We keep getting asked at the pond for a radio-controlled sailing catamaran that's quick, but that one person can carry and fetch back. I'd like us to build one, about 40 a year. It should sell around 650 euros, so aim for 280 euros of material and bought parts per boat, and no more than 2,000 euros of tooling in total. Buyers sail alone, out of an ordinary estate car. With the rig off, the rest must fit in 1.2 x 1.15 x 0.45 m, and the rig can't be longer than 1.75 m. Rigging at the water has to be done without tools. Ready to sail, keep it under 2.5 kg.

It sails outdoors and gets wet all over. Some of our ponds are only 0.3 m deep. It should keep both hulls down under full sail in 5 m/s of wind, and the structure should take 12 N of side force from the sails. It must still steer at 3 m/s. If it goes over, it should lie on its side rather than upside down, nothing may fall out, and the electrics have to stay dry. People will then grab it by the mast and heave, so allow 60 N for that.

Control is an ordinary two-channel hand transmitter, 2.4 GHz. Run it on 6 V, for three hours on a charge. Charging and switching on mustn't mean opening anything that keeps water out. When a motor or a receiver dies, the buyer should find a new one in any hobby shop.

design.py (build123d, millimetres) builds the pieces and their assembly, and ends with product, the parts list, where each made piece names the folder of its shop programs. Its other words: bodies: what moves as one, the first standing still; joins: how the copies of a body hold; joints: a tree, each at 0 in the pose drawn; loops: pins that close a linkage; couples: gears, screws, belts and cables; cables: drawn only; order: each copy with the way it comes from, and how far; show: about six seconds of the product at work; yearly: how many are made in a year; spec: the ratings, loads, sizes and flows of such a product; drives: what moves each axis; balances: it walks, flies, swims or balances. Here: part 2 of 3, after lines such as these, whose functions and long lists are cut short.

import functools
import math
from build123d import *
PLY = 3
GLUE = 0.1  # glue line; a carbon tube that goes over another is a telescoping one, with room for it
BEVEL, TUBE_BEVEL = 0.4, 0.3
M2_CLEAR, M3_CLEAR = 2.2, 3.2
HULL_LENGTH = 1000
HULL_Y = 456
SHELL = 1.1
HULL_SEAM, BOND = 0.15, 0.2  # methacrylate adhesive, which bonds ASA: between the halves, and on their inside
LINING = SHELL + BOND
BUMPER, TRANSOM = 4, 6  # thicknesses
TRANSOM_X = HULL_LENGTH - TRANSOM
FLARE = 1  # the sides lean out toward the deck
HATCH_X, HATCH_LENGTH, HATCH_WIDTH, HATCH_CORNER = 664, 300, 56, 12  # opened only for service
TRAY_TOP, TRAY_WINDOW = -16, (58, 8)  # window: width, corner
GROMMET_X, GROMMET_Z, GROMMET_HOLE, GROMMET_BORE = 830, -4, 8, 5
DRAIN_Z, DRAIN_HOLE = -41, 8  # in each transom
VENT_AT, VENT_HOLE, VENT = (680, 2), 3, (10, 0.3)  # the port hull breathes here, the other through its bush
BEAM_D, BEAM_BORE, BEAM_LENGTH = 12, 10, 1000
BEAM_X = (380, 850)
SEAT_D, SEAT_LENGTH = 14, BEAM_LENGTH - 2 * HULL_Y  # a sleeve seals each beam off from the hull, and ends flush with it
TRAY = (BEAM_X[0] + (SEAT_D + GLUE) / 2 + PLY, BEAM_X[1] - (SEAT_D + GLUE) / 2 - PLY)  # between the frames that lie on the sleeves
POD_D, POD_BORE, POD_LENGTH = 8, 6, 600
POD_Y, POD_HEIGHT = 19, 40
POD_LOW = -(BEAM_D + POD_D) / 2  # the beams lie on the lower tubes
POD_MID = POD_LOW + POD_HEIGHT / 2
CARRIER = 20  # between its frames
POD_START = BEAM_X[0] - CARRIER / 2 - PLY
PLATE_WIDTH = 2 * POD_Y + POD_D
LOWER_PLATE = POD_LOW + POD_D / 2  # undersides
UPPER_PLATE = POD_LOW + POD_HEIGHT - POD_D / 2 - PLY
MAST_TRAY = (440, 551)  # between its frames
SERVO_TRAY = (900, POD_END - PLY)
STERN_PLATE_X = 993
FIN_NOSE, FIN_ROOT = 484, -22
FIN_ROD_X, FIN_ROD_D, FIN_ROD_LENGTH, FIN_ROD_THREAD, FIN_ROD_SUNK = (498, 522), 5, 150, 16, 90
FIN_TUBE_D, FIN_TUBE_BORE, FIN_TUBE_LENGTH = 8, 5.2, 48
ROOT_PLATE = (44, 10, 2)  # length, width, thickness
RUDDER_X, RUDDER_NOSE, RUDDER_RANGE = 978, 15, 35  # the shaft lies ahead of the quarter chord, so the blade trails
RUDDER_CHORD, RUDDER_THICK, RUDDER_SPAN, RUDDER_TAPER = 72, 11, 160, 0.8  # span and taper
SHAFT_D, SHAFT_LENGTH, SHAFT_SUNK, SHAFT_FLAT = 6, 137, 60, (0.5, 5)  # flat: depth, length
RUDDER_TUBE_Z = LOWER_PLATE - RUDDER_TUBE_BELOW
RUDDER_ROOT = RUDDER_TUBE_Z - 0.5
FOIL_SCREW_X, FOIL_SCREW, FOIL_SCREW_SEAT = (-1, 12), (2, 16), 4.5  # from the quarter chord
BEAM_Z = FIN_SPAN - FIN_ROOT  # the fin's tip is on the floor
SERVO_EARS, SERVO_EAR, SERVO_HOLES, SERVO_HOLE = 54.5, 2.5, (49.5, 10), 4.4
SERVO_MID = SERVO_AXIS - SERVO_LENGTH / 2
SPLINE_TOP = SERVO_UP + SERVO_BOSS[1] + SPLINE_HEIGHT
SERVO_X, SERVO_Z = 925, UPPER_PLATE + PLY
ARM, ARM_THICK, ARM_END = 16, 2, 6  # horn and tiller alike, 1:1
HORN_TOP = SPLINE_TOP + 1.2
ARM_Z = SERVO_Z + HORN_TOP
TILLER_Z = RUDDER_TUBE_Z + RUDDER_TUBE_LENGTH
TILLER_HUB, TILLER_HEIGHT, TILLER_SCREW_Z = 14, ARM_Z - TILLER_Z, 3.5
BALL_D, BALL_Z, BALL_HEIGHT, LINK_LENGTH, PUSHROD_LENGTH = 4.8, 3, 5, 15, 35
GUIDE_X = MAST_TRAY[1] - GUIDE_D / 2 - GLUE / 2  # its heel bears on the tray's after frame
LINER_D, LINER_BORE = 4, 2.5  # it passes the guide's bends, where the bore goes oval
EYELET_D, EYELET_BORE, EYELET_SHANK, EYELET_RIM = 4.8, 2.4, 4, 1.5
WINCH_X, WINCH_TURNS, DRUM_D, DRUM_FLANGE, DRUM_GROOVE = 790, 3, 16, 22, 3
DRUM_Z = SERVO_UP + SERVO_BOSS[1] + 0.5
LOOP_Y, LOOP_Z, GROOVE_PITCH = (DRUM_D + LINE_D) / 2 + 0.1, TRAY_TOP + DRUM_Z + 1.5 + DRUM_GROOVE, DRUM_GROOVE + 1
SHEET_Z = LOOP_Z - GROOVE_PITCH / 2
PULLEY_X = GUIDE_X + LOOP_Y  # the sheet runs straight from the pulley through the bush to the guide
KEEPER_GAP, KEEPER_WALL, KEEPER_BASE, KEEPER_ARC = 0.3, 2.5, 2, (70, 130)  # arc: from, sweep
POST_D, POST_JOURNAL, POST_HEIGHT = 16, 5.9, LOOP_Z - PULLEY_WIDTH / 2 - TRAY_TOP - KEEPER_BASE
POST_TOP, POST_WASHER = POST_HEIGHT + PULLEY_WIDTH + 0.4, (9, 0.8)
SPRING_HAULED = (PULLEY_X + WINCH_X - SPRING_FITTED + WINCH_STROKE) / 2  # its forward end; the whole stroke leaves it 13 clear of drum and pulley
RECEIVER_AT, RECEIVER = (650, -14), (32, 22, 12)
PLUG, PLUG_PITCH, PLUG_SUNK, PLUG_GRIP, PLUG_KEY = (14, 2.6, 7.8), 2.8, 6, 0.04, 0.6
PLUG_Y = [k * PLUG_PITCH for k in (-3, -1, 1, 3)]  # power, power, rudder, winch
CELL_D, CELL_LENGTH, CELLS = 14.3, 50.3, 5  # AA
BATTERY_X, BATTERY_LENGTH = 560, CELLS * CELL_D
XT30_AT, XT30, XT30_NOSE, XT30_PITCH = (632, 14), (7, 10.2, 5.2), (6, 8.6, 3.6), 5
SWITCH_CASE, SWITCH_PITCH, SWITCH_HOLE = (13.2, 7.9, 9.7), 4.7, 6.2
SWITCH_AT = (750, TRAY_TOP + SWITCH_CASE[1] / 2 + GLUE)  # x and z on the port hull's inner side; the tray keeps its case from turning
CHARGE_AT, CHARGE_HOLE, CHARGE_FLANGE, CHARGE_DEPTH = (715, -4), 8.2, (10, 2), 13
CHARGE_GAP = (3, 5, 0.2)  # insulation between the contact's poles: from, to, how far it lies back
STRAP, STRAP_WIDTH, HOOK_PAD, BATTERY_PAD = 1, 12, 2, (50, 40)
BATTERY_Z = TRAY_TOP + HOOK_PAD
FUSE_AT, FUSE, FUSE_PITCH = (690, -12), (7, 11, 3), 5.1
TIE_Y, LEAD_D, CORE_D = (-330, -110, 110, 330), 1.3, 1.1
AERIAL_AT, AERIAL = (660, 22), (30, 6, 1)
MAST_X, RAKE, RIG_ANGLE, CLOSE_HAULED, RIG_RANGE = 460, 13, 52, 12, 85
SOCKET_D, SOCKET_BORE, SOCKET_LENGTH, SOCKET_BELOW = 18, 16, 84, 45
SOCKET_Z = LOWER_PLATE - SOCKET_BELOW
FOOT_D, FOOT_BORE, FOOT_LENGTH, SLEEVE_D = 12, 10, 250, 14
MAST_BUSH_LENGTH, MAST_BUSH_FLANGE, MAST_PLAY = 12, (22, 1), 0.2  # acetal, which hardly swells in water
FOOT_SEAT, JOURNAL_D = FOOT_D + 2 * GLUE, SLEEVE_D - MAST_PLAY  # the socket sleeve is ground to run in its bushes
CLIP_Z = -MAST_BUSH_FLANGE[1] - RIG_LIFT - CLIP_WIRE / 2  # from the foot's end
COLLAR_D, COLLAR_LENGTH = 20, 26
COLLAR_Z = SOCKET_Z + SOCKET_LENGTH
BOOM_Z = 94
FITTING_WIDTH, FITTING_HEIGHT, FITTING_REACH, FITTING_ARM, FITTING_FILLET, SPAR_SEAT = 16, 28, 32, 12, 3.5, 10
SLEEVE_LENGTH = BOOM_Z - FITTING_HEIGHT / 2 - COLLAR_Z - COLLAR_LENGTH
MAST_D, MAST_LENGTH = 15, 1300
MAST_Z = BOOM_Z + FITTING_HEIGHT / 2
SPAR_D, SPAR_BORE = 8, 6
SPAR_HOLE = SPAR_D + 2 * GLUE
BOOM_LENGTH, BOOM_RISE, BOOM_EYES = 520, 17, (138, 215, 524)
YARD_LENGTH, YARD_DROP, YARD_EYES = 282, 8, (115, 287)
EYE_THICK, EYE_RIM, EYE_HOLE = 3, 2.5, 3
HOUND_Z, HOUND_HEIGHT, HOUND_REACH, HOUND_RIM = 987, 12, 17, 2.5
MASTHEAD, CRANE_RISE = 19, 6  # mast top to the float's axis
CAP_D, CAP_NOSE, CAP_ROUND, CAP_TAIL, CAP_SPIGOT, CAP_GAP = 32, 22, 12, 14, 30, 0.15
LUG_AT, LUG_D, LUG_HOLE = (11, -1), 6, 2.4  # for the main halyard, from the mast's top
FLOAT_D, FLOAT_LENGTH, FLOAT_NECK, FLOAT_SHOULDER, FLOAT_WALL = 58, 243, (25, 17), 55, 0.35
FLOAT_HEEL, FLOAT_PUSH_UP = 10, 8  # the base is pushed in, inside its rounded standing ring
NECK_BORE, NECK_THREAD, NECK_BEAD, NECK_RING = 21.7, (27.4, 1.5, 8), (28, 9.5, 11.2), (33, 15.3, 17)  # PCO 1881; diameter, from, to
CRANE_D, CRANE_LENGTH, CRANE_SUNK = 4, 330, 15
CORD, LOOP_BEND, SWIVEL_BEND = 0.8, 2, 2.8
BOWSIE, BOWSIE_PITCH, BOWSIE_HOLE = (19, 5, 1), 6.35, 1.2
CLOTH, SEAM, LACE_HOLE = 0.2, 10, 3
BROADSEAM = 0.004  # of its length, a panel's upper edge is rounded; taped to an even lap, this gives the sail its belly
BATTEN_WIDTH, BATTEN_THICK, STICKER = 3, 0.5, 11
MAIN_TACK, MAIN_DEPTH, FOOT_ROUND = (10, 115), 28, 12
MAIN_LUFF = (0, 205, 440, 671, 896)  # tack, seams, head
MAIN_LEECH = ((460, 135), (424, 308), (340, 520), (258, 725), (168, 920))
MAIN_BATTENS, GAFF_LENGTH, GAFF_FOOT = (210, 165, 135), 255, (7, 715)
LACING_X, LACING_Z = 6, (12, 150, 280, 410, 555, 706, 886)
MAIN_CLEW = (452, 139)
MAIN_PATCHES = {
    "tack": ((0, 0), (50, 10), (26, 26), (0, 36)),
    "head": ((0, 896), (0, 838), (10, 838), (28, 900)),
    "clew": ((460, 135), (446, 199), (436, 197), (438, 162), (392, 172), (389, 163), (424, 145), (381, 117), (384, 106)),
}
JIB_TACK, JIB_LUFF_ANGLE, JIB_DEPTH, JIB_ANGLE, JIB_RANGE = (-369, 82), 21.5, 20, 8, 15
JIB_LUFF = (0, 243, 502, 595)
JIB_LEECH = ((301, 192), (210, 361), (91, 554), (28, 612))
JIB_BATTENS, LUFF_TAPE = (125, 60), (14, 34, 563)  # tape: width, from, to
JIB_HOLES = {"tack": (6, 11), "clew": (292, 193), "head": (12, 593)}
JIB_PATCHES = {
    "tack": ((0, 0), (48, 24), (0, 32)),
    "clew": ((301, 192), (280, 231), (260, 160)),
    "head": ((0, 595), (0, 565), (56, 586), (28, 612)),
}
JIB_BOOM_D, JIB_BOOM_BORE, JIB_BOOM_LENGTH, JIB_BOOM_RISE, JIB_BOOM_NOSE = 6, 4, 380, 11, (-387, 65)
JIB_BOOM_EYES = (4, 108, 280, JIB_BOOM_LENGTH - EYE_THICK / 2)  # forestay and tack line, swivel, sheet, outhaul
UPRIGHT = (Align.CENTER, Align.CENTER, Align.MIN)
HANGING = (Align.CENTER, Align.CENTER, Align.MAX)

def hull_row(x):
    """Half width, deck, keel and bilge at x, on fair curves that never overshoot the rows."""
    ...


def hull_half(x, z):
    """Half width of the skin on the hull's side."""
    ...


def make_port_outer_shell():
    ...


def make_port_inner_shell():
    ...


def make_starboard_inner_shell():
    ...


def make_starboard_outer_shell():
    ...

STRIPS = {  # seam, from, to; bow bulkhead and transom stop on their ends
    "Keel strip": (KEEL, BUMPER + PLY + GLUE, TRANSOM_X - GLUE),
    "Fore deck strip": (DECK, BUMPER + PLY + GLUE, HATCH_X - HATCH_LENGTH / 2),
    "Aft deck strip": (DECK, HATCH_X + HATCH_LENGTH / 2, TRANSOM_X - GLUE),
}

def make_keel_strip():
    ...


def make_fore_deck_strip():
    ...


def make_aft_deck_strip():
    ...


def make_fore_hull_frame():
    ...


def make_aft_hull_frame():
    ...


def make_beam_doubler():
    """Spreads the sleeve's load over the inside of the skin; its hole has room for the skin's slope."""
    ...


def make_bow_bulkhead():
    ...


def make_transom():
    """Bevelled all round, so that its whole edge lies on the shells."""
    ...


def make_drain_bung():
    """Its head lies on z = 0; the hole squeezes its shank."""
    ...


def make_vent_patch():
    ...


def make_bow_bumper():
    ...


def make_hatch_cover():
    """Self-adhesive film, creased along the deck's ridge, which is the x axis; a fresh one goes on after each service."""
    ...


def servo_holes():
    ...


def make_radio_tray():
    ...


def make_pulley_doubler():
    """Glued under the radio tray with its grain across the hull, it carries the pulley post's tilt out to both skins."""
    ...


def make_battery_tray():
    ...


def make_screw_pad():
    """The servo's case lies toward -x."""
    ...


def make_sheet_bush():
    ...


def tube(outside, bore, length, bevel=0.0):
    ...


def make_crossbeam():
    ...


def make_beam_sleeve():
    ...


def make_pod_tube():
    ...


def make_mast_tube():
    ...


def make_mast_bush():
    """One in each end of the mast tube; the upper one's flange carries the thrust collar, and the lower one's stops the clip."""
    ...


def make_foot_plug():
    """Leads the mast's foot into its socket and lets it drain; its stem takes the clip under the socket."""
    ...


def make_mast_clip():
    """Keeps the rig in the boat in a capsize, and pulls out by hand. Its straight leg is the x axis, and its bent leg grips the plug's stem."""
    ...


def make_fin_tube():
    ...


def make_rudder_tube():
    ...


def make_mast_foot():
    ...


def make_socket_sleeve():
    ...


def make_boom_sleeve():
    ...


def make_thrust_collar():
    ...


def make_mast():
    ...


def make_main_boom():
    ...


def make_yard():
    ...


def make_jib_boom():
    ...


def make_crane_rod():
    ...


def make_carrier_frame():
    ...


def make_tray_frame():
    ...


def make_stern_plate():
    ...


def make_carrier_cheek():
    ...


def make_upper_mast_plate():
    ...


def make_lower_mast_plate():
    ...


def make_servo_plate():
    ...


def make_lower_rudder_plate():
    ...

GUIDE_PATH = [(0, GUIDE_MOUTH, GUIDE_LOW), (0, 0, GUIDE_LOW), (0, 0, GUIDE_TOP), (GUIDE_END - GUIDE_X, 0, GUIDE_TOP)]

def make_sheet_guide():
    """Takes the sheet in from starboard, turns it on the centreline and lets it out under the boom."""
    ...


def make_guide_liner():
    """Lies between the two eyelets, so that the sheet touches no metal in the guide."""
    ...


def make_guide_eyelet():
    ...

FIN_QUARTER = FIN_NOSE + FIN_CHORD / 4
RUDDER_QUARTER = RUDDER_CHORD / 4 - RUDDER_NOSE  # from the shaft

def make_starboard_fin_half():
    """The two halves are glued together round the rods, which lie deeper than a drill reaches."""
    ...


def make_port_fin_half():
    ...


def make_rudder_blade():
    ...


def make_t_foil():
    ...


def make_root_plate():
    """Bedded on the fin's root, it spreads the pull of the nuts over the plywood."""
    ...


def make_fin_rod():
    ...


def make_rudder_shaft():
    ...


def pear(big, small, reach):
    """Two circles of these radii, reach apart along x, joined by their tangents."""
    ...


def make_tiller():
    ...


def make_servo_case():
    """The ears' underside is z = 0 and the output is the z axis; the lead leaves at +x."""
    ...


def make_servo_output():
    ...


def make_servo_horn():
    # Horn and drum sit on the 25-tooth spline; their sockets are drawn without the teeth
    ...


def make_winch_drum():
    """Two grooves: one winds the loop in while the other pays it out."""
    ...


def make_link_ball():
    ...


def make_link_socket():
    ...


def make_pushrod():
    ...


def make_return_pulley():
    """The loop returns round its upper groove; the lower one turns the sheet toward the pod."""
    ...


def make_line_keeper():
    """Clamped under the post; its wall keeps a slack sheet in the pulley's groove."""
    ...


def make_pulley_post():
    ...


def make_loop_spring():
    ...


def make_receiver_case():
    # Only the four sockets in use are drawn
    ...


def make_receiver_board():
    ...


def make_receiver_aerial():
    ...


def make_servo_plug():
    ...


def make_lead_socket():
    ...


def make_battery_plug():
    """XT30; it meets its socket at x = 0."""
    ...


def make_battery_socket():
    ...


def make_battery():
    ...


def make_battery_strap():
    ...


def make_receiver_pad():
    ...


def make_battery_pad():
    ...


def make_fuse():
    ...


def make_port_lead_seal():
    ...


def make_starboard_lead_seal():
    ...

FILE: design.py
def make_switch():
    """Toggle switch M6; its case seats inside the skin at z = 0. One way is sail, the other charge, and the middle off."""
    with BuildPart() as switch:
        Box(*SWITCH_CASE, align=HANGING)
        Cylinder(3, 9, align=UPRIGHT)
        with Locations(*[(k * SWITCH_PITCH, 0, -SWITCH_CASE[2]) for k in (-1, 0, 1)]):
            Box(0.8, 2, 4.2, align=HANGING)
        with Locations(Location((0, 0, 7), (0, -7, 0))):
            Cone(1, 1.5, 12, align=UPRIGHT)
    return switch.part


def make_switch_boot():
    """The switch's nut, moulded into a hood that seals on the skin and bends with the lever."""
    with BuildPart() as boot:
        Cylinder(4.2, 20, align=UPRIGHT)
        fillet(boot.edges().group_by(Axis.Z)[-1], 2)
        with BuildSketch():
            RegularPolygon(10 / 2, 6, major_radius=False)
        extrude(amount=5)
        Cylinder(3, 5, align=UPRIGHT, mode=Mode.SUBTRACT)
        with Locations((0, 0, 5)):
            Cylinder(3.2, 13.6, align=UPRIGHT, mode=Mode.SUBTRACT)
    return boot.part


def make_charge_contact():
    """Magnetic, with plus in the middle and minus on the ring round it; its flange seals on the skin at z = 0."""
    start, end, back = CHARGE_GAP
    with BuildPart() as contact:
        Cylinder(CHARGE_FLANGE[0] / 2, CHARGE_FLANGE[1], align=UPRIGHT)
        Cylinder(8 / 2, 8, align=HANGING)
        Cylinder(6.5 / 2, CHARGE_DEPTH, align=HANGING)
        with BuildSketch(Plane.XY.offset(CHARGE_FLANGE[1])):
            Circle(end / 2)
            Circle(start / 2, mode=Mode.SUBTRACT)
        extrude(amount=-back, mode=Mode.SUBTRACT)
    return contact.part


def make_grommet():
    with BuildPart() as grommet:
        with Locations((0, 0, 0.9), (0, 0, -1.9)):
            Cylinder(6, 1.8)
        fillet(grommet.edges(), 0.7)
        Cylinder(GROMMET_HOLE / 2, 1, align=HANGING)
        Hole(GROMMET_BORE / 2)
    return grommet.part


def make_cable_tie():
    outside, inside = (pear(BEAM_D / 2 + t, 2 * LEAD_D + t, BEAM_D / 2 + 1) for t in (1, 0))
    with BuildPart() as tie:
        extrude(outside, amount=1.25, both=True)
        with Locations((-BEAM_D / 2 - 2, 0, 0)):
            Box(3.4, 4.5, 4.5)
        extrude(inside, amount=3, both=True, mode=Mode.SUBTRACT)
    return tie.part


# ================================================================ standard fasteners
def pan_screw(d, length, head, height, point=0.0):
    with BuildPart() as screw:
        Cylinder(head / 2, height, align=UPRIGHT)
        fillet(screw.edges().group_by(Axis.Z)[-1], 0.55 * height)
        Cylinder(d / 2, length - point, align=HANGING)
        if point:
            with Locations((0, 0, point - length)):
                Cone(0.3, d / 2, point, align=HANGING)
        with Locations((0, 0, height)):  # cross recess
            Box(d, d / 5, height / 2, align=HANGING, mode=Mode.SUBTRACT)
            Box(d / 5, d, height / 2, align=HANGING, mode=Mode.SUBTRACT)
    return screw.part


def hex_nut(d, flats, height, insert=0.0):
    with BuildPart() as nut:
        with BuildSketch():
            RegularPolygon(flats / 2, 6, major_radius=False)
        extrude(amount=height)
        if insert:
            with Locations((0, 0, height)):
                Cone(0.47 * flats, 0.4 * flats, insert, align=UPRIGHT)
        Hole(d / 2)
    return nut.part


def make_servo_screw():
    return pan_screw(2.9, 9.5, 5.5, 2.4, point=2.3)


def make_horn_screw():
    return pan_screw(3, 6, 5.6, 2.4)


def make_link_screw():
    return pan_screw(2, 10, 4, 1.6)


def make_pulley_screw():
    return pan_screw(3, 35, 5.6, 2.4)


def make_foil_screw():
    d, length = FOIL_SCREW
    with BuildPart() as screw:
        Cone(d / 2, d, d / 2, align=HANGING)
        Cylinder(d / 2, length - 1.2 * d, align=HANGING)
        with Locations((0, 0, 1.2 * d - length)):
            Cone(0.1, d / 2, 1.2 * d, align=HANGING)
    return screw.part


def make_set_screw():
    with BuildPart() as screw:
        Cylinder(3 / 2, 5, align=HANGING)
        chamfer(screw.edges().group_by(Axis.Z)[0], 0.35)
        with BuildSketch():
            RegularPolygon(1.5 / 2, 6, major_radius=False)
        extrude(amount=-1.6, mode=Mode.SUBTRACT)
    return screw.part


def make_link_nut():
    return hex_nut(2, 4, 1.6)


def make_pulley_nut():
    return hex_nut(3, 5.5, 2.4, insert=1.6)


def make_fin_nut():
    return hex_nut(5, 8, 4.7, insert=1.5)


def make_charge_nut():
    return hex_nut(8, 10, 2)


def make_pulley_washer():
    return tube(POST_WASHER[0], M3_CLEAR, POST_WASHER[1])


def make_fin_washer():
    return tube(10, 5.3, 1)


# ================================================================ rig fittings
SPAR_ANGLES = (BOOM_RISE, 180 + YARD_DROP)


def fitting_outline():
    with BuildSketch(Plane.XZ) as outline:
        Rectangle(FITTING_WIDTH + 2, FITTING_HEIGHT)
        for angle in SPAR_ANGLES:
            Rectangle(FITTING_REACH, FITTING_ARM, rotation=angle, align=(Align.MIN, Align.CENTER))
        fillet(outline.vertices().filter_by(lambda v: abs(v.X) < FITTING_WIDTH and abs(v.Y) < FITTING_HEIGHT / 2 - 0.1), FITTING_FILLET)
    return outline.sketch


def make_boom_fitting():
    """A cross: the mast foot runs through it, boom and yard are glued into its arms."""
    outline = fitting_outline()
    with BuildPart() as fitting:
        extrude(outline, amount=FITTING_WIDTH / 2, both=True)
        with Locations(*[Rot(turn, 0, 0) * Pos(0, 0, FITTING_HEIGHT / 2) for turn in (0, 180)]):
            CounterSinkHole(FOOT_SEAT / 2, FOOT_SEAT / 2 + BEVEL, FITTING_HEIGHT, counter_sink_angle=90)
        with Locations(*[Rot(0, 90 - angle, 0) * Pos(0, 0, FITTING_REACH) for angle in SPAR_ANGLES]):
            CounterSinkHole(SPAR_HOLE / 2, SPAR_HOLE / 2 + BEVEL, FITTING_REACH - SPAR_SEAT, counter_sink_angle=90)
    return fitting.part


def eye_reach(spar):
    return spar / 2 + EYE_RIM + EYE_HOLE / 2


def spar_eye(spar):
    outline = pear(spar / 2 + EYE_RIM + GLUE, EYE_HOLE / 2 + EYE_RIM - 0.5, eye_reach(spar))
    with BuildPart() as eye:
        extrude(outline, amount=EYE_THICK / 2, both=True)
        Hole(spar / 2 + GLUE)
        with Locations((eye_reach(spar), 0, 0)):
            Hole(EYE_HOLE / 2)
    return eye.part


def make_boom_eye():
    return spar_eye(SPAR_D)


def make_jib_boom_eye():
    return spar_eye(JIB_BOOM_D)


def make_crane_eye():
    return spar_eye(CRANE_D)


def hound_outline():
    return pear(MAST_D / 2 + HOUND_RIM, EYE_HOLE / 2 + HOUND_RIM, HOUND_REACH)


def make_hound():
    outline = hound_outline()
    with BuildPart() as hound:
        extrude(outline, amount=HOUND_HEIGHT)
        Hole(MAST_D / 2 + GLUE)
        with Locations((HOUND_REACH, 0, 0)):
            Hole(EYE_HOLE / 2)
        chamfer([edge for face in hound.faces().filter_by(Axis.Z) for wire in face.inner_wires() for edge in wire.edges()], BEVEL)
    return hound.part


CRANE = Location((0, 0, MASTHEAD), (0, 90 - CRANE_RISE, 0))  # the float's axis, from the mast's top


def make_masthead_cap():
    """Plugs the mast and holds the crane rod; the bottle's neck is potted into it, over thread and bead."""
    with BuildPart() as cap:
        with Locations(CRANE * Pos(0, 0, -CAP_NOSE)):
            Cylinder(CAP_D / 2, CAP_NOSE + CAP_TAIL, align=UPRIGHT)
        fillet(cap.edges().filter_by(GeomType.CIRCLE).sort_by(Axis.X)[0], CAP_ROUND)
        Cylinder(MAST_D / 2, MASTHEAD / 2, align=UPRIGHT)
        Cylinder(FOOT_SEAT / 2 - CAP_GAP, CAP_SPIGOT, align=HANGING)
        chamfer(cap.edges().group_by(Axis.Z)[0], 1)
        with BuildSketch(Plane.XZ):
            with Locations(LUG_AT):
                Circle(LUG_D / 2)
                Rectangle(LUG_D, MASTHEAD / 2, align=(Align.CENTER, Align.MIN))
                Circle(LUG_HOLE / 2, mode=Mode.SUBTRACT)
        extrude(amount=EYE_THICK / 2, both=True)
        with Locations(CRANE):
            Cylinder(NECK_BEAD[0] / 2 + CAP_GAP, CAP_TAIL, align=UPRIGHT, mode=Mode.SUBTRACT)
            Cylinder(CRANE_D / 2 + CAP_GAP, CRANE_SUNK, align=HANGING, mode=Mode.SUBTRACT)
    return cap.part


def make_float():
    """A drinks bottle, neck at the origin; its base is drilled by hand, and the crane rod is sealed through it."""
    neck, body, hole = FLOAT_NECK[0] / 2, FLOAT_D / 2, CRANE_D / 2 + GLUE
    ring, base = body - FLOAT_HEEL, FLOAT_LENGTH - FLOAT_PUSH_UP
    with BuildPart() as bottle:
        with BuildSketch(Plane.XZ):
            with BuildLine():
                for t in (0, FLOAT_WALL):
                    Line((neck - t, 0), (neck - t, FLOAT_NECK[1] + t))
                    Bezier((neck - t, FLOAT_NECK[1] + t), (neck - t, FLOAT_NECK[1] + 6 + t), (body - t, FLOAT_SHOULDER - 16 + t), (body - t, FLOAT_SHOULDER))
                    side = Line((body - t, FLOAT_SHOULDER), (body - t, FLOAT_LENGTH - FLOAT_HEEL))
                    heel = TangentArc(side @ 1, (ring, FLOAT_LENGTH - t), tangent=(0, 1))
                    dome = Spline(heel @ 1, (CRANE_D + 1, base - t), tangents=((-1, 0), (-1, 0)))
                    Line(dome @ 1, (hole, base - t))
                Line((neck, 0), (neck - FLOAT_WALL, 0))
                Line((hole, base), (hole, base - FLOAT_WALL))
            make_face()
            for d, start, end in ((FLOAT_NECK[0], 0, FLOAT_NECK[1]), NECK_THREAD, NECK_BEAD, NECK_RING):
                with Locations((NECK_BORE / 2, start)):
                    Rectangle((d - NECK_BORE) / 2, end - start, align=Align.MIN)
        revolve(axis=Axis.Z)
        with Locations((0, 0, base)):  # the thick middle of the base
            Cylinder(CRANE_D, 3, align=HANGING)
            Hole(hole, 3)
    return bottle.part


def make_bowsie():
    with BuildPart() as bowsie:
        with BuildSketch():
            RectangleRounded(*BOWSIE[:2], 1.5)
            with GridLocations(BOWSIE_PITCH, 0, 3, 1):
                Circle(BOWSIE_HOLE / 2, mode=Mode.SUBTRACT)
        extrude(amount=BOWSIE[2])
    return bowsie.part


def cord_loop(big, small, reach):
    path = pear(big, small, reach).wire()
    with BuildPart() as loop:
        with BuildSketch(Plane(path @ 0, z_dir=path % 0)):
            Circle(CORD / 2)
        sweep(path=path)
    return loop.part


# ================================================================ sails
# Cloth and battens lie flat until the wind fills them, on either side; they are drawn and made in one flying curve
def camber(chord, depth):
    """Half chord and radius of the arc that a sail flies in, from its luff to its clew; it bellies toward +y."""
    return chord / 2, (chord**2 / 4 + depth**2) / (2 * depth)


MAIN, JIB = camber(MAIN_LEECH[0][0], MAIN_DEPTH), camber(JIB_LEECH[0][0], JIB_DEPTH)


def on_sail(sail, x, z, lift=0.0):
    """The plane that touches the sail at x, z, lifted to leeward."""
    half, radius = sail
    normal = Vector(x - half, math.sqrt(radius**2 - (x - half) ** 2), 0) / radius
    return Plane(Vector(half, -math.sqrt(radius**2 - half**2), z) + normal * (radius + lift), x_dir=(0, 0, 1), z_dir=normal)


def cloth(sail, outline, holes=(), lift=0.0, thick=CLOTH, foot=0.0, head=0.0):
    """A sheet of this outline in the sail's curve, from lift to lift + thick; foot rounds its first edge, head the last before the luff."""
    half, radius = sail
    low, high = min(z for _, z in outline) - foot, max(z for _, z in outline) + head
    with BuildPart() as sheet:
        with BuildSketch(Plane.XY.offset(low - 1)):
            with BuildLine():
                arcs = [ThreePointArc(*[on_sail(sail, x, 0, t).origin for x in (-2, half, 2 * half + 2)]) for t in (lift, lift + thick)]
                for end in (0, 1):
                    Line(arcs[0] @ end, arcs[1] @ end)
            make_face()
        extrude(amount=high - low + 2)
        with BuildSketch(Plane.XZ):
            with BuildLine():
                rounds = [foot, *[0] * (len(outline) - 3), head, 0]
                for start, end, bulge in zip(outline, [*outline[1:], outline[0]], rounds):
                    if bulge:
                        SagittaArc(start, end, -bulge)
                    else:
                        Line(start, end)
            make_face()
            for hole in holes:
                with Locations(hole):
                    Circle(LACE_HOLE / 2, mode=Mode.SUBTRACT)
        extrude(amount=half, both=True, mode=Mode.INTERSECT)
    return sheet.part


def panel_outline(luff, leech, k):
    """Panel k from the foot; it reaches half a lap past each seam."""
    low, high = (k > 0) * SEAM / 2, (k < len(luff) - 2) * SEAM / 2
    a, b = Vector(leech[k]), Vector(leech[k + 1])
    below = a + (Vector(leech[max(k - 1, 0)]) - a).normalized() * low if low else None
    above = b + (Vector(leech[k + 2]) - b).normalized() * high if high else None
    return [(0, luff[k] - low), *[(p.X, p.Y) for p in (below, a, b, above) if p is not None], (0, luff[k + 1] + high)]


MAIN_HOLES = [(LACING_X, z) for z in LACING_Z] + [MAIN_CLEW]


def panel(sail, luff, leech, holes, k):
    seam = leech[k + 1][0] * (k < len(luff) - 2)
    return cloth(sail, panel_outline(luff, leech, k), holes, lift=k % 2 * CLOTH, foot=FOOT_ROUND * (k == 0), head=BROADSEAM * seam)


def main_panel(k):
    return panel(MAIN, MAIN_LUFF, MAIN_LEECH, MAIN_HOLES, k)


def jib_panel(k):
    return panel(JIB, JIB_LUFF, JIB_LEECH, JIB_HOLES.values(), k)


def make_main_foot_panel():
    return main_panel(0)


def make_main_lower_panel():
    return main_panel(1)


def make_main_upper_panel():
    return main_panel(2)


def make_main_head_panel():
    return main_panel(3)


def make_jib_foot_panel():
    return jib_panel(0)


def make_jib_middle_panel():
    return jib_panel(1)


def make_jib_head_panel():
    return jib_panel(2)


def make_main_tack_patch():
    return cloth(MAIN, MAIN_PATCHES["tack"], MAIN_HOLES, lift=-CLOTH)


def make_main_clew_patch():
    return cloth(MAIN, MAIN_PATCHES["clew"], MAIN_HOLES, lift=-CLOTH)


def make_main_head_patch():
    return cloth(MAIN, MAIN_PATCHES["head"], MAIN_HOLES)


def make_jib_tack_patch():
    return cloth(JIB, JIB_PATCHES["tack"], JIB_HOLES.values(), lift=-CLOTH)


def make_jib_clew_patch():
    return cloth(JIB, JIB_PATCHES["clew"], JIB_HOLES.values(), lift=-CLOTH)


def make_jib_head_patch():
    return cloth(JIB, JIB_PATCHES["head"], JIB_HOLES.values(), lift=-CLOTH)


def make_jib_luff_tape():
    width, low, high = LUFF_TAPE
    return cloth(JIB, [(0, low), (width, low), (width, high), (0, high)], lift=-CLOTH)


def batten_line(outer, toward, length):
    """Ends of a batten that starts just inside the leech."""
    way = (Vector(toward) - Vector(outer)).normalized()
    return Vector(outer) + way * 3, Vector(outer) + way * (3 + length)


MAIN_BATTEN_LINES = [batten_line(MAIN_LEECH[k + 1], (0, MAIN_LUFF[k + 1]), n) for k, n in enumerate(MAIN_BATTENS)]
JIB_BATTEN_LINES = [batten_line(JIB_LEECH[k + 1], (0, JIB_LUFF[k + 1]), n) for k, n in enumerate(JIB_BATTENS)]
GAFF_LINE = batten_line(MAIN_LEECH[-1], GAFF_FOOT, GAFF_LENGTH)


def batten(sail, ends, lift=0.0):
    a, b = ends
    side = (b - a).normalized().cross(Vector(0, 0, BATTEN_WIDTH / 2))
    return cloth(sail, [(p.X, p.Y) for p in (a - side, a + side, b + side, b - side)], lift=lift - BATTEN_THICK, thick=BATTEN_THICK)


def make_main_lower_batten():
    return batten(MAIN, MAIN_BATTEN_LINES[0])


def make_main_middle_batten():
    return batten(MAIN, MAIN_BATTEN_LINES[1])


def make_main_upper_batten():
    return batten(MAIN, MAIN_BATTEN_LINES[2])


def make_gaff_batten():
    return batten(MAIN, GAFF_LINE, CLOTH)


def make_jib_lower_batten():
    return batten(JIB, JIB_BATTEN_LINES[0])


def make_jib_upper_batten():
    return batten(JIB, JIB_BATTEN_LINES[1])


def make_batten_sticker():
    with BuildPart() as sticker:
        Cylinder(STICKER / 2, CLOTH, align=UPRIGHT)
    return sticker.part


def sticker_places(sail, ends, lift):
    a, b = ends
    inward = (b - a).normalized() * 4
    return [on_sail(sail, p.X, p.Y, lift).location for p in (a + inward, b - inward)]


# ================================================================ where everything sits
BOAT = Pos(0, 0, BEAM_Z)
PORT, STARBOARD = BOAT * Pos(0, -HULL_Y, 0), BOAT * Pos(0, HULL_Y, 0)
ACROSS = Plane.YZ.location  # a flat piece across the boat, its thickness aft
SOCKET = BOAT * Pos(MAST_X, 0, 0) * Rot(0, RAKE, 0)
RIG = SOCKET * Rot(0, 0, RIG_ANGLE)
BOOM, YARD = (RIG * Pos(0, 0, BOOM_Z) * Rot(0, 90 - angle, 0) for angle in SPAR_ANGLES)
MAST_TOP = RIG * Pos(0, 0, MAST_Z + MAST_LENGTH)
MAINSAIL = RIG * Pos(MAIN_TACK[0], 0, MAIN_TACK[1])
RUDDER = BOAT * Pos(RUDDER_X, 0, 0)
BLADE = RUDDER * Pos(RUDDER_QUARTER, 0, RUDDER_ROOT)
SERVO = BOAT * Pos(SERVO_X, 0, SERVO_Z) * Rot(0, 0, 180)
WINCH = STARBOARD * Pos(WINCH_X, 0, TRAY_TOP)
PULLEY = STARBOARD * Pos(PULLEY_X, 0, TRAY_TOP)
POST = PULLEY * Pos(0, 0, KEEPER_BASE)
RADIO = STARBOARD * Pos(*RECEIVER_AT, TRAY_TOP + HOOK_PAD)
AERIAL_PLACE = STARBOARD * Pos(*AERIAL_AT, TRAY_TOP)
BALLS = [BOAT * Pos(x, ARM, ARM_Z) for x in (SERVO_X, RUDDER_X)]
BATTERY_PLUG = PORT * Pos(*XT30_AT, BATTERY_Z + CELL_D / 2)
FUSE_PLACE = PORT * Pos(*FUSE_AT, TRAY_TOP)
RUDDER_PLUG = BOAT * Pos(878, 0, POD_MID) * Rot(90, 0, 0)


def at(place, x=0.0, y=0.0, z=0.0):
    return (place * Pos(x, y, z)).position


def way(place, x, y, z):
    return at(place, x, y, z) - at(place)


def eye_place(spar, along, turn=0):
    return spar * Pos(0, 0, along) * Rot(0, 0, turn)


BOOM_EYE_PLACES = [eye_place(BOOM, s, turn) for s, turn in zip(BOOM_EYES, (0, 0, 180))] + [eye_place(YARD, s) for s in YARD_EYES]
CRANE_EYE = eye_place(MAST_TOP * CRANE, CRANE_LENGTH - CRANE_SUNK - EYE_THICK)
HOUND = RIG * Pos(0, 0, HOUND_Z - HOUND_HEIGHT / 2) * Rot(0, 0, 180)

# The jib turns about the line from its swivel on the yard to the hound.
SWIVEL = at(BOOM_EYE_PLACES[-1], eye_reach(SPAR_D))
JIB_AXIS = (at(HOUND, HOUND_REACH) - SWIVEL).normalized()
JIB_PIVOT = Plane(SWIVEL, z_dir=JIB_AXIS).location
JIB_RIG = JIB_PIVOT * Rot(0, 0, JIB_ANGLE) * JIB_PIVOT.inverse() * RIG
JIB_BOOM = JIB_RIG * Pos(JIB_BOOM_NOSE[0], 0, JIB_BOOM_NOSE[1]) * Rot(0, 90 - JIB_BOOM_RISE, 0)
JIB_SAIL = JIB_RIG * Pos(JIB_TACK[0], 0, JIB_TACK[1]) * Rot(0, JIB_LUFF_ANGLE, 0)
JIB_EYE_PLACES = [eye_place(JIB_BOOM, s, turn) for s, turn in zip(JIB_BOOM_EYES, (180, 0, 0, 90))]
SWIVEL_SEAT = EYE_HOLE / 2 + math.sqrt((SWIVEL_BEND - CORD / 2) ** 2 - (EYE_THICK / 2) ** 2)  # the cord bears on the hole's edges
SWIVEL_ENDS = [at(eye, eye_reach(d) + SWIVEL_SEAT) for eye, d in ((BOOM_EYE_PLACES[-1], SPAR_D), (JIB_EYE_PLACES[1], JIB_BOOM_D))]


def make_jib_swivel():
    return cord_loop(SWIVEL_BEND, SWIVEL_BEND, (SWIVEL_ENDS[1] - SWIVEL_ENDS[0]).length)


def sail_point(place, sail, hole):
    return (place * on_sail(sail, *hole).location).position


def lashed(spar, hole):
    """Where a loop lies that goes round the spar and through the hole."""
    along = way(spar, 0, 0, 1)
    foot = at(spar) + along * (hole - at(spar)).dot(along)
    return Plane(foot, x_dir=hole - foot, z_dir=along).location


def lashing(spar, d, hole):
    """Taut round the spar, which is its z axis, and bearing on the near edge of the sail's hole."""
    reach = (hole - lashed(spar, hole).position).length - (LACE_HOLE - CORD) / 2
    return cord_loop((d + CORD) / 2, LOOP_BEND, reach - LOOP_BEND)


def make_luff_loop():
    return lashing(RIG, MAST_D, sail_point(MAINSAIL, MAIN, MAIN_HOLES[0]))


def make_clew_loop():
    return lashing(BOOM, SPAR_D, sail_point(MAINSAIL, MAIN, MAIN_CLEW))


def make_jib_loop():
    return lashing(JIB_BOOM, JIB_BOOM_D, sail_point(JIB_SAIL, JIB, JIB_HOLES["tack"]))


def on_line(a, b, distance, normal):
    """A flat piece along the line from a to b, at that distance from a."""
    along = (b - a).normalized()
    return Plane(a + along * distance, x_dir=along, z_dir=normal - along * normal.dot(along)).location


def shell_side(hull, side, x, z):
    """On the skin of a hull's side, z pointing out of it and y up."""
    normal = Vector(hull_half(x - 0.5, z) - hull_half(x + 0.5, z), side, -math.tan(math.radians(FLARE)))
    return hull * Plane((x, side * hull_half(x, z), z), x_dir=Vector(0, 0, 1).cross(normal), z_dir=normal).location


SEAL_Y = hull_half(GROMMET_X, GROMMET_Z) - 0.5
BUSH = STARBOARD * Pos(GUIDE_X, -hull_half(GUIDE_X, SHEET_Z) - GLUE, SHEET_Z) * Rot(90, 0, 0)
SWITCH, CHARGE = (shell_side(PORT, 1, *place) for place in (SWITCH_AT, CHARGE_AT))
EYELETS = [BOAT * Pos(GUIDE_X, 0, 0) * Plane(end, z_dir=out).location for end, out in ((GUIDE_PATH[0], (0, 1, 0)), (GUIDE_PATH[-1], (1, 0, 0)))]
BACKSTAY = (at(BOOM_EYE_PLACES[2], eye_reach(SPAR_D)), at(CRANE_EYE, eye_reach(CRANE_D)))
HALYARD = (sail_point(JIB_SAIL, JIB, JIB_HOLES["head"]), at(HOUND, HOUND_REACH))
SHEET_TAIL = tuple(at(place, eye_reach(SPAR_D)) for place in BOOM_EYE_PLACES[:2])
JIB_SHEET_TAIL = (at(BOOM_EYE_PLACES[3], eye_reach(SPAR_D)), at(RIG, -MAST_D / 2, 0, MAST_Z + 1))
BOWSIES = [on_line(*line, distance, way(RIG, 0, 1, 0)) for line, distance in ((BACKSTAY, 408), (HALYARD, 72), (SHEET_TAIL, 40), (JIB_SHEET_TAIL, 45))]
JIB_OUTHAUL = tuple(at(place, eye_reach(JIB_BOOM_D)) for place in JIB_EYE_PLACES[2:])
BOWSIES.append(on_line(*JIB_OUTHAUL, 50, way(JIB_BOOM, 1, 1, 0)))


def sheet_span(angle):
    """From the guide to the boom's eye, with the boom so far off the centreline."""
    eye = SOCKET * Rot(0, 0, angle) * RIG.inverse() * BOOM_EYE_PLACES[0]
    return (at(eye, eye_reach(SPAR_D)) - at(EYELETS[1], 0, 0, EYELET_RIM)).length


# The sheet is tied so that the winch, hauled right in, holds the boom close-hauled, with 9 of sheet to spare before it is central.
# The transmitter's end point pays out 134 of the stroke's 158, for the rig's range; the receiver's failsafe is set to the same place.
SPRING_X = SPRING_HAULED - (sheet_span(RIG_ANGLE) - sheet_span(CLOSE_HAULED))

if __name__ == "__main__":
    carrier_frame, tray_frame, cheek, pad = make_carrier_frame(), make_tray_frame(), make_carrier_cheek(), make_screw_pad()
    beam, pod_tube, fin_tube, fin_rod = make_crossbeam(), make_pod_tube(), make_fin_tube(), make_fin_rod()
    bulkhead, transom, bumper, cover = make_bow_bulkhead(), make_transom(), make_bow_bumper(), make_hatch_cover()
    keel_strip, fore_strip, aft_strip, bung = make_keel_strip(), make_fore_deck_strip(), make_aft_deck_strip(), make_drain_bung()
    fore_frame, aft_frame, sleeve, doubler = make_fore_hull_frame(), make_aft_hull_frame(), make_beam_sleeve(), make_beam_doubler()

    mast_bush, eyelet = make_mast_bush(), make_guide_eyelet()
    case, output, servo_screw, horn_screw = make_servo_case(), make_servo_output(), make_servo_screw(), make_horn_screw()
    ball, link, link_screw, link_nut = make_link_ball(), make_link_socket(), make_link_screw(), make_link_nut()
    plug, tie, grommet = make_servo_plug(), make_cable_tie(), make_grommet()
    fin_washer, fin_nut, foil_screw, pulley_washer = make_fin_washer(), make_fin_nut(), make_foil_screw(), make_pulley_washer()
    boom_eye, jib_boom_eye, luff_loop, jib_loop = make_boom_eye(), make_jib_boom_eye(), make_luff_loop(), make_jib_loop()
    sticker, gaff, bowsie = make_batten_sticker(), make_gaff_batten(), make_bowsie()
    main_tack, main_clew, main_head = make_main_tack_patch(), make_main_clew_patch(), make_main_head_patch()
    jib_tack, jib_clew, jib_head = make_jib_tack_patch(), make_jib_clew_patch(), make_jib_head_patch()
    hulls, both_faces = (PORT, STARBOARD), (Pos(0, 0, 0), Pos(0, 2 * CLOTH, 0))
    fin_top = FIN_ROOT + ROOT_PLATE[2] + FIN_TUBE_LENGTH
    stickers = [MAINSAIL * p for ends in MAIN_BATTEN_LINES for p in sticker_places(MAIN, ends, -BATTEN_THICK - CLOTH)]
    stickers += [MAINSAIL * p for lift in (-BATTEN_THICK, 2 * CLOTH + BATTEN_THICK) for p in sticker_places(MAIN, GAFF_LINE, lift)]
    stickers += [JIB_SAIL * p for ends in JIB_BATTEN_LINES for p in sticker_places(JIB, ends, -BATTEN_THICK - CLOTH)]
    assembly = Compound(children=[
        *[BOAT * Pos(POD_START, y, z) * ACROSS * pod_tube for z in (POD_LOW, POD_LOW + POD_HEIGHT) for y in (-POD_Y, POD_Y)],  # Pod tube
        *[BOAT * Pos(x, BEAM_LENGTH / 2, 0) * Rot(90, 0, 0) * beam for x in BEAM_X],  # Crossbeam
        *[BOAT * Pos(x + dx, 0, POD_MID) * ACROSS * carrier_frame for x in BEAM_X for dx in (-CARRIER / 2 - PLY, CARRIER / 2)],  # Carrier frame
        *[BOAT * Pos(x, y, 0) * Rot(90, 0, 0) * cheek for x in BEAM_X for y in (-PLATE_WIDTH / 2, PLATE_WIDTH / 2 + PLY)],  # Carrier cheek
        *[BOAT * Pos(x, 0, POD_MID) * ACROSS * tray_frame for first, last in (MAST_TRAY, SERVO_TRAY) for x in (first - PLY, last)],  # Tray frame
        BOAT * Pos(STERN_PLATE_X, 0, POD_MID) * ACROSS * make_stern_plate(),  # Stern plate-1
        BOAT * Pos(0, 0, UPPER_PLATE) * make_upper_mast_plate(),  # Upper mast plate-1
        BOAT * Pos(0, 0, LOWER_PLATE) * make_lower_mast_plate(),  # Lower mast plate-1
        BOAT * Pos(0, 0, UPPER_PLATE) * make_servo_plate(),  # Servo plate-1
        BOAT * Pos(0, 0, LOWER_PLATE) * make_lower_rudder_plate(),  # Lower rudder plate-1
        *[servo * Pos(SERVO_MID, 0, -2 * PLY) * Rot(0, 0, turn) * Pos(SERVO_HOLES[0] / 2, 0, 0) * pad for servo in (SERVO, WINCH) for turn in (180, 0)],  # Screw pad
        SOCKET * Pos(0, 0, SOCKET_Z) * make_mast_tube(),  # Mast tube-1
        SOCKET * Pos(0, 0, COLLAR_Z - MAST_BUSH_FLANGE[1]) * mast_bush,  # Mast bush-1
        SOCKET * Pos(0, 0, SOCKET_Z) * Rot(180, 0, 0) * mast_bush,  # Mast bush-2
        RUDDER * Pos(0, 0, RUDDER_TUBE_Z) * make_rudder_tube(),  # Rudder tube-1
        BOAT * Pos(GUIDE_X, 0, 0) * make_sheet_guide(),  # Sheet guide-1
        BOAT * Pos(GUIDE_X, 0, 0) * make_guide_liner(),  # Guide liner-1
        *[place * eyelet for place in EYELETS],  # Guide eyelet
        *[BOAT * Pos(x, 0, fin_top - FIN_TUBE_LENGTH) * fin_tube for x in FIN_ROD_X],  # Fin tube
        BOAT * Pos(sum(FIN_ROD_X) / 2, 0, FIN_ROOT) * make_root_plate(),  # Root plate-1
        BOAT * Pos(FIN_QUARTER, 0, FIN_ROOT) * make_port_fin_half(),  # Port fin half-1
        BOAT * Pos(FIN_QUARTER, 0, FIN_ROOT) * make_starboard_fin_half(),  # Starboard fin half-1
        *[BOAT * Pos(x, 0, FIN_ROOT - FIN_ROD_SUNK) * fin_rod for x in FIN_ROD_X],  # Fin rod
        *[BOAT * Pos(x, 0, fin_top) * fin_washer for x in FIN_ROD_X],  # Fin washer
        *[BOAT * Pos(x, 0, fin_top + 1) * fin_nut for x in FIN_ROD_X],  # Fin nut
        BLADE * make_rudder_blade(),  # Rudder blade-1
        BLADE * Pos(0, 0, -RUDDER_SPAN) * make_t_foil(),  # T foil-1
        *[BLADE * Pos(x, 0, -RUDDER_SPAN - FOIL_SCREW_SEAT) * Rot(180, 0, 0) * foil_screw for x in FOIL_SCREW_X],  # Foil screw
        RUDDER * Pos(0, 0, RUDDER_ROOT - SHAFT_SUNK) * make_rudder_shaft(),  # Rudder shaft-1
        RUDDER * Pos(0, 0, ARM_Z) * Rot(0, 0, 90) * make_tiller(),  # Tiller-1
        RUDDER * Pos(0, SHAFT_FLAT[0] - SHAFT_D / 2 - 5, TILLER_Z + TILLER_SCREW_Z) * Rot(90, 0, 0) * make_set_screw(),  # Tiller screw-1
        SERVO * case,  # Rudder servo case-1
        SERVO * output,  # Rudder servo output-1
        SERVO * Pos(0, 0, HORN_TOP) * Rot(0, 0, -90) * make_servo_horn(),  # Servo horn-1
        *[servo * Pos(x, y, SERVO_EAR) * servo_screw for servo in (SERVO, WINCH) for x, y in servo_holes()],  # Servo screw
        *[servo * Pos(0, 0, HORN_TOP) * horn_screw for servo in (SERVO, WINCH)],  # Horn screw
        *[place * ball for place in BALLS],  # Link ball
        *[place * Pos(0, 0, BALL_Z) * Rot(0, 0, turn) * link for place, turn in zip(BALLS, (0, 180))],  # Link socket
        *[place * Pos(0, 0, BALL_HEIGHT) * link_screw for place in BALLS],  # Link screw
        *[place * Pos(0, 0, -ARM_THICK) * Rot(180, 0, 0) * link_nut for place in BALLS],  # Link nut
        BOAT * Pos((SERVO_X + RUDDER_X - PUSHROD_LENGTH) / 2, ARM, ARM_Z + BALL_Z) * ACROSS * make_pushrod(),  # Pushrod-1
        PORT * make_port_outer_shell(),  # Port outer shell-1
        PORT * make_port_inner_shell(),  # Port inner shell-1
        STARBOARD * make_starboard_inner_shell(),  # Starboard inner shell-1
        STARBOARD * make_starboard_outer_shell(),  # Starboard outer shell-1
        *[hull * keel_strip for hull in hulls],  # Keel strip
        *[hull * fore_strip for hull in hulls],  # Fore deck strip
        *[hull * aft_strip for hull in hulls],  # Aft deck strip
        *[hull * Pos(TRAY[0] - PLY, 0, 0) * ACROSS * fore_frame for hull in hulls],  # Fore hull frame
        *[hull * Pos(TRAY[1], 0, 0) * ACROSS * aft_frame for hull in hulls],  # Aft hull frame
        *[hull * Pos(x, SEAT_LENGTH / 2, 0) * Rot(90, 0, 0) * sleeve for hull in hulls for x in BEAM_X],  # Beam sleeve
        *[shell_side(hull, side, x, 0) * Pos(0, 0, -LINING - PLY) * doubler for hull in hulls for x in BEAM_X for side in (-1, 1)],  # Beam doubler
        *[hull * Pos(BUMPER, 0, 0) * ACROSS * bulkhead for hull in hulls],  # Bow bulkhead
        *[hull * ACROSS * bumper for hull in hulls],  # Bow bumper
        *[hull * Pos(TRANSOM_X, 0, 0) * ACROSS * transom for hull in hulls],  # Transom
        *[hull * Pos(HULL_LENGTH, 0, DRAIN_Z) * ACROSS * bung for hull in hulls],  # Drain bung
        shell_side(PORT, 1, *VENT_AT) * make_vent_patch(),  # Vent patch-1
        *[hull * Pos(HATCH_X, 0, hull_row(HATCH_X)[1] + GLUE / 2) * cover for hull in hulls],  # Hatch cover
        PORT * Pos(0, 0, TRAY_TOP - PLY) * make_battery_tray(),  # Battery tray-1
        STARBOARD * Pos(0, 0, TRAY_TOP - PLY) * make_radio_tray(),  # Radio tray-1
        *[shell_side(hull, side, GROMMET_X, GROMMET_Z) * grommet for hull, side in zip(hulls, (1, -1))],  # Grommet
        PORT * Pos(GROMMET_X, SEAL_Y, GROMMET_Z) * Rot(90, 0, 0) * make_port_lead_seal(),  # Port lead seal-1
        STARBOARD * Pos(GROMMET_X, -SEAL_Y, GROMMET_Z) * Rot(90, 0, 0) * make_starboard_lead_seal(),  # Starboard lead seal-1
        BUSH * Rot(180, 0, 0) * make_sheet_bush(),  # Sheet bush-1
        WINCH * case,  # Winch case-1
        WINCH * output,  # Winch output-1
        WINCH * Pos(0, 0, DRUM_Z) * make_winch_drum(),  # Winch drum-1
        PULLEY * Pos(0, 0, -2 * PLY) * make_pulley_doubler(),  # Pulley doubler-1
        PULLEY * make_line_keeper(),  # Line keeper-1
        POST * make_pulley_post(),  # Pulley post-1
        POST * Pos(0, 0, POST_HEIGHT) * make_return_pulley(),  # Return pulley-1
        POST * Pos(0, 0, POST_TOP) * pulley_washer,  # Pulley washer-1
        PULLEY * Pos(0, 0, -2 * PLY - POST_WASHER[1]) * pulley_washer,  # Pulley washer-2
        POST * Pos(0, 0, POST_TOP + POST_WASHER[1]) * make_pulley_screw(),  # Pulley screw-1
        PULLEY * Pos(0, 0, -2 * PLY - POST_WASHER[1]) * Rot(180, 0, 0) * make_pulley_nut(),  # Pulley nut-1
        STARBOARD * Pos(SPRING_X, LOOP_Y, LOOP_Z) * ACROSS * make_loop_spring(),  # Loop spring-1
        RADIO * Pos(0, 0, -HOOK_PAD) * make_receiver_pad(),  # Receiver pad-1
        RADIO * make_receiver_case(),  # Receiver case-1
        RADIO * Pos(-PLUG_SUNK / 2, 0, 1) * make_receiver_board(),  # Receiver board-1
        AERIAL_PLACE * make_receiver_aerial(),  # Receiver aerial-1
        *[place * plug for place in [*[RADIO * Pos(RECEIVER[0] / 2 - PLUG_SUNK, y, RECEIVER[2] / 2) for y in PLUG_Y], RUDDER_PLUG]],  # Servo plug
        RUDDER_PLUG * make_lead_socket(),  # Lead socket-1
        BATTERY_PLUG * make_battery_plug(),  # Battery plug-1
        BATTERY_PLUG * make_battery_socket(),  # Battery socket-1
        PORT * Pos(BATTERY_X, 0, TRAY_TOP) * make_battery_pad(),  # Battery pad-1
        PORT * Pos(BATTERY_X, 0, BATTERY_Z) * make_battery(),  # Battery-1
        FUSE_PLACE * make_fuse(),  # Fuse-1
        PORT * Pos(BATTERY_X, 0, TRAY_TOP) * make_battery_strap(),  # Battery strap-1
        SWITCH * Pos(0, 0, -SHELL - HULL_SEAM) * make_switch(),  # Switch-1
        SWITCH * Pos(0, 0, GLUE) * make_switch_boot(),  # Switch boot-1
        CHARGE * make_charge_contact(),  # Charge contact-1
        CHARGE * Pos(0, 0, -SHELL - HULL_SEAM) * Rot(180, 0, 0) * make_charge_nut(),  # Charge nut-1
        *[BOAT * Pos(BEAM_X[1], y, 0) * Rot(90, 0, 180) * tie for y in TIE_Y],  # Cable tie
        RIG * Pos(0, 0, SOCKET_Z) * make_mast_foot(),  # Mast foot-1
        RIG * Pos(0, 0, SOCKET_Z) * make_socket_sleeve(),  # Socket sleeve-1
        RIG * Pos(0, 0, SOCKET_Z) * make_foot_plug(),  # Foot plug-1
        RIG * Pos(0, 0, SOCKET_Z + CLIP_Z) * make_mast_clip(),  # Mast clip-1
        RIG * Pos(0, 0, COLLAR_Z) * make_thrust_collar(),  # Thrust collar-1
        RIG * Pos(0, 0, COLLAR_Z + COLLAR_LENGTH) * make_boom_sleeve(),  # Boom sleeve-1
        RIG * Pos(0, 0, BOOM_Z) * make_boom_fitting(),  # Boom fitting-1
        RIG * Pos(0, 0, MAST_Z) * make_mast(),  # Mast-1
        BOOM * Pos(0, 0, SPAR_SEAT) * make_main_boom(),  # Main boom-1
        YARD * Pos(0, 0, SPAR_SEAT) * make_yard(),  # Yard-1
        *[place * boom_eye for place in BOOM_EYE_PLACES],  # Boom eye
        HOUND * make_hound(),  # Hound-1
        MAST_TOP * make_masthead_cap(),  # Masthead cap-1
        MAST_TOP * CRANE * make_float(),  # Masthead float-1
        MAST_TOP * CRANE * Pos(0, 0, -CRANE_SUNK) * make_crane_rod(),  # Crane rod-1
        CRANE_EYE * make_crane_eye(),  # Crane eye-1
        MAINSAIL * make_main_foot_panel(),  # Main foot panel-1
        MAINSAIL * make_main_lower_panel(),  # Main lower panel-1
        MAINSAIL * make_main_upper_panel(),  # Main upper panel-1
        MAINSAIL * make_main_head_panel(),  # Main head panel-1
        *[MAINSAIL * face * main_tack for face in both_faces],  # Main tack patch
        *[MAINSAIL * face * main_clew for face in both_faces],  # Main clew patch
        *[MAINSAIL * face * main_head for face in both_faces],  # Main head patch
        MAINSAIL * make_main_lower_batten(),  # Main lower batten-1
        MAINSAIL * make_main_middle_batten(),  # Main middle batten-1
        MAINSAIL * make_main_upper_batten(),  # Main upper batten-1
        *[MAINSAIL * Pos(0, y, 0) * gaff for y in (0, CLOTH + BATTEN_THICK)],  # Gaff batten
        *[lashed(RIG, sail_point(MAINSAIL, MAIN, hole)) * luff_loop for hole in MAIN_HOLES[:-1]],  # Luff loop
        lashed(BOOM, sail_point(MAINSAIL, MAIN, MAIN_CLEW)) * make_clew_loop(),  # Clew loop-1
        JIB_BOOM * make_jib_boom(),  # Jib boom-1
        *[place * jib_boom_eye for place in JIB_EYE_PLACES],  # Jib boom eye
        on_line(*SWIVEL_ENDS, 0, way(RIG, 0, 1, 0)) * make_jib_swivel(),  # Jib swivel-1
        JIB_SAIL * make_jib_foot_panel(),  # Jib foot panel-1
        JIB_SAIL * make_jib_middle_panel(),  # Jib middle panel-1
        JIB_SAIL * make_jib_head_panel(),  # Jib head panel-1
        JIB_SAIL * make_jib_luff_tape(),  # Jib luff tape-1
        *[JIB_SAIL * face * jib_tack for face in both_faces],  # Jib tack patch
        *[JIB_SAIL * face * jib_clew for face in both_faces],  # Jib clew patch
        *[JIB_SAIL * face * jib_head for face in both_faces],  # Jib head patch
        JIB_SAIL * make_jib_lower_batten(),  # Jib lower batten-1
        JIB_SAIL * make_jib_upper_batten(),  # Jib upper batten-1
        *[lashed(JIB_BOOM, sail_point(JIB_SAIL, JIB, JIB_HOLES[corner])) * jib_loop for corner in ("tack", "clew")],  # Jib loop
        *[place * sticker for place in stickers],  # Batten sticker
        *[place * bowsie for place in BOWSIES],  # Bowsie
    ])


# ================================================================ product
def made(name, material, finish, **more):
    return {name: {"folder": name.lower().replace(" ", "_"), "material": material, "finish": finish, **more}}


def bought(name, what, material, finish, grams, **more):
    return {name: {"bought": what, "material": material, "finish": finish, "grams": grams, **more}}


def carbon_tube(name, outside, bore, length, words=""):
    grams = round(math.pi / 4 * (outside**2 - bore**2) * length * 1.55e-3, 1)
    return bought(name, f"carbon fibre tube {outside} x {bore:g} x {length:g}{words}", "carbon fibre", "#161616 plastic", grams)


def carbon_strip(name, length):
    grams = round(BATTEN_WIDTH * BATTEN_THICK * length * 1.55e-3, 2)
    return bought(name, f"carbon fibre strip {BATTEN_WIDTH} x {BATTEN_THICK} x {length}", "carbon fibre", "#303030 plastic", grams, flexible=True)


def thread(male, d, pitch, start, end):
    return [{"male": male, "d": d, "pitch": pitch, "from": start, "to": end}]


RED, YELLOW, BLACK = "#f03a1e paint", "#f0a010 paint", "#181818 paint"
SAILCLOTH, PATCH = "#e8e8ea fabric", "#d42a38 fabric"
RUDDER_SERVO = "hobby servo standard 55 g, metal gears, waterproof, with potentiometer, 4.8 to 7.4 V, 1 N m at 6 V"
SAIL_WINCH = (f"sail winch servo standard 55 g, waterproof, {WINCH_TURNS} turns, with potentiometer, overload cut-out and two-groove drum {DRUM_D}, "
              "4.8 to 7.4 V, 1.1 N m at 6 V")
BALL_LINK, RADIO_RECEIVER = "ball link M2, ball 4.8", "receiver 2.4 GHz, 4 channels, waterproof, 3.5 to 9 V, with failsafe"
TOGGLE = "toggle switch M6, on-off-on, SPDT, 5 A 28 V DC"
CHARGE_CONTACT = "sealed magnetic charging contact, 2 poles, centre and ring, M8, 12 V 2 A, with nut"
SPLINE_THREAD = thread(False, 3, 0.5, [0, 0, SPLINE_TOP], [0, 0, SPLINE_TOP - 6])
SHELLS = [f"{hull} {side} shell" for hull in ("Port", "Starboard") for side in ("inner", "outer")]
MAIN_PANELS = [f"Main {k} panel" for k in ("foot", "lower", "upper", "head")]
JIB_PANELS = [f"Jib {k} panel" for k in ("foot", "middle", "head")]
PATCHES = [f"{sail} {corner} patch" for sail in ("Main", "Jib") for corner in ("tack", "clew", "head")]
MAIN_BATTEN_NAMES = [f"Main {k} batten" for k in ("lower", "middle", "upper")]
JIB_BATTEN_NAMES = [f"Jib {k} batten" for k in ("lower", "upper")]
POD_PLYWOOD = ["Carrier frame", "Carrier cheek", "Tray frame", "Stern plate", "Upper mast plate", "Lower mast plate",
               "Servo plate", "Lower rudder plate", "Screw pad"]

PIECES = [
    *[made(name, "ASA", RED) for name in SHELLS],
    *[made(name, "plywood", RED) for name in ("Bow bulkhead", "Transom")],
    made("Bow bumper", "foam", "#b82a1c rubber"),
    made("Hatch cover", "PET", "#f03a1e plastic", flexible=True),
    *[made(name, "ASA", "white plastic") for name in STRIPS],
    *[made(name, "plywood", "plywood") for name in ("Radio tray", "Battery tray", "Fore hull frame", "Aft hull frame", "Beam doubler", "Pulley doubler")],
    *[made(name, "plywood", BLACK) for name in POD_PLYWOOD],
    *[made(name, "plywood", YELLOW) for name in ("Port fin half", "Starboard fin half", "Rudder blade", "T foil")],
    made("Mast tube", "aluminium 6061-T6", "#181818 paint"),
    made("Fin tube", "aluminium 6061-T6", "#181818 paint"),
    made("Rudder tube", "brass C360", BLACK),
    made("Sheet guide", "stainless steel 316", "stainless steel"),
    made("Sheet bush", "brass C360", "brass"),
    made("Fin rod", "stainless steel 316", "stainless steel",
         threads=thread(True, FIN_ROD_D, 0.8, [0, 0, FIN_ROD_LENGTH - FIN_ROD_THREAD], [0, 0, FIN_ROD_LENGTH])),
    made("Root plate", "stainless steel 316", "stainless steel"),
    made("Rudder shaft", "stainless steel 316", "stainless steel"),
    made("Tiller", "aluminium 6061-T6", "#181818 paint"),
    made("Pulley post", "aluminium 6061-T6", "aluminium"),
    made("Return pulley", "acetal (POM)", "white plastic"),
    made("Loop spring", "stainless steel 304", "stainless steel"),
    made("Thrust collar", "PVC", "#a8acac plastic"),
    made("Boom fitting", "aluminium 6061-T6", "aluminium"),
    made("Hound", "phenolic laminate", "black plastic"),
    *[made(name, "ABS", "black plastic") for name in ("Boom eye", "Jib boom eye", "Crane eye", "Bowsie")],
    *[made(name, "PA12", "white plastic") for name in ("Masthead cap", "Line keeper")],
    made("Foot plug", "PA12", "black plastic"),
    *[made(name, "fabric", SAILCLOTH) for name in MAIN_PANELS + JIB_PANELS],
    made("Jib luff tape", "fabric", "#f6f6f0 fabric"),
    *[made(name, "fabric", PATCH) for name in PATCHES],
    made("Batten sticker", "fabric", "#a03038 fabric"),
    carbon_tube("Crossbeam", BEAM_D, BEAM_BORE, BEAM_LENGTH),
    carbon_tube("Beam sleeve", SEAT_D, BEAM_D + 2 * GLUE, SEAT_LENGTH, ", telescoping"),
    carbon_tube("Pod tube", POD_D, POD_BORE, POD_LENGTH),
    carbon_tube("Mast", MAST_D, FOOT_SEAT, MAST_LENGTH, ", telescoping"),
    carbon_tube("Mast foot", FOOT_D, FOOT_BORE, FOOT_LENGTH),
    carbon_tube("Socket sleeve", JOURNAL_D, FOOT_SEAT, SOCKET_LENGTH, ", telescoping, ground"),
    carbon_tube("Boom sleeve", SLEEVE_D, FOOT_SEAT, SLEEVE_LENGTH, ", telescoping"),
    carbon_tube("Main boom", SPAR_D, SPAR_BORE, BOOM_LENGTH),
    carbon_tube("Yard", SPAR_D, SPAR_BORE, YARD_LENGTH),
    carbon_tube("Jib boom", JIB_BOOM_D, JIB_BOOM_BORE, JIB_BOOM_LENGTH),
    *[carbon_strip(name, length) for name, length in zip(MAIN_BATTEN_NAMES + JIB_BATTEN_NAMES + ["Gaff batten"], (*MAIN_BATTENS, *JIB_BATTENS, GAFF_LENGTH))],
    bought("Crane rod", f"glass fibre rod {CRANE_D} x {CRANE_LENGTH}", "glass fibre", "#c8c4b8 plastic", 8),
    bought("Masthead float", "PET bottle 0.5 l, neck PCO 1881", "PET", "clear", 22),
    bought("Mast bush", "flanged plain bush 14 x 16 x 12, flange 22, black acetal (POM)", "acetal (POM)", "black plastic", 1.05),
    bought("Mast clip", "R-clip 2 mm, for 8 to 10 mm pin, DIN11024, stainless A2", "stainless spring steel 301", "stainless steel", 2.39, flexible=True),
    bought("Guide liner", f"PTFE tube {LINER_D} x {LINER_BORE}", "PTFE", "white plastic", 2, flexible=True),
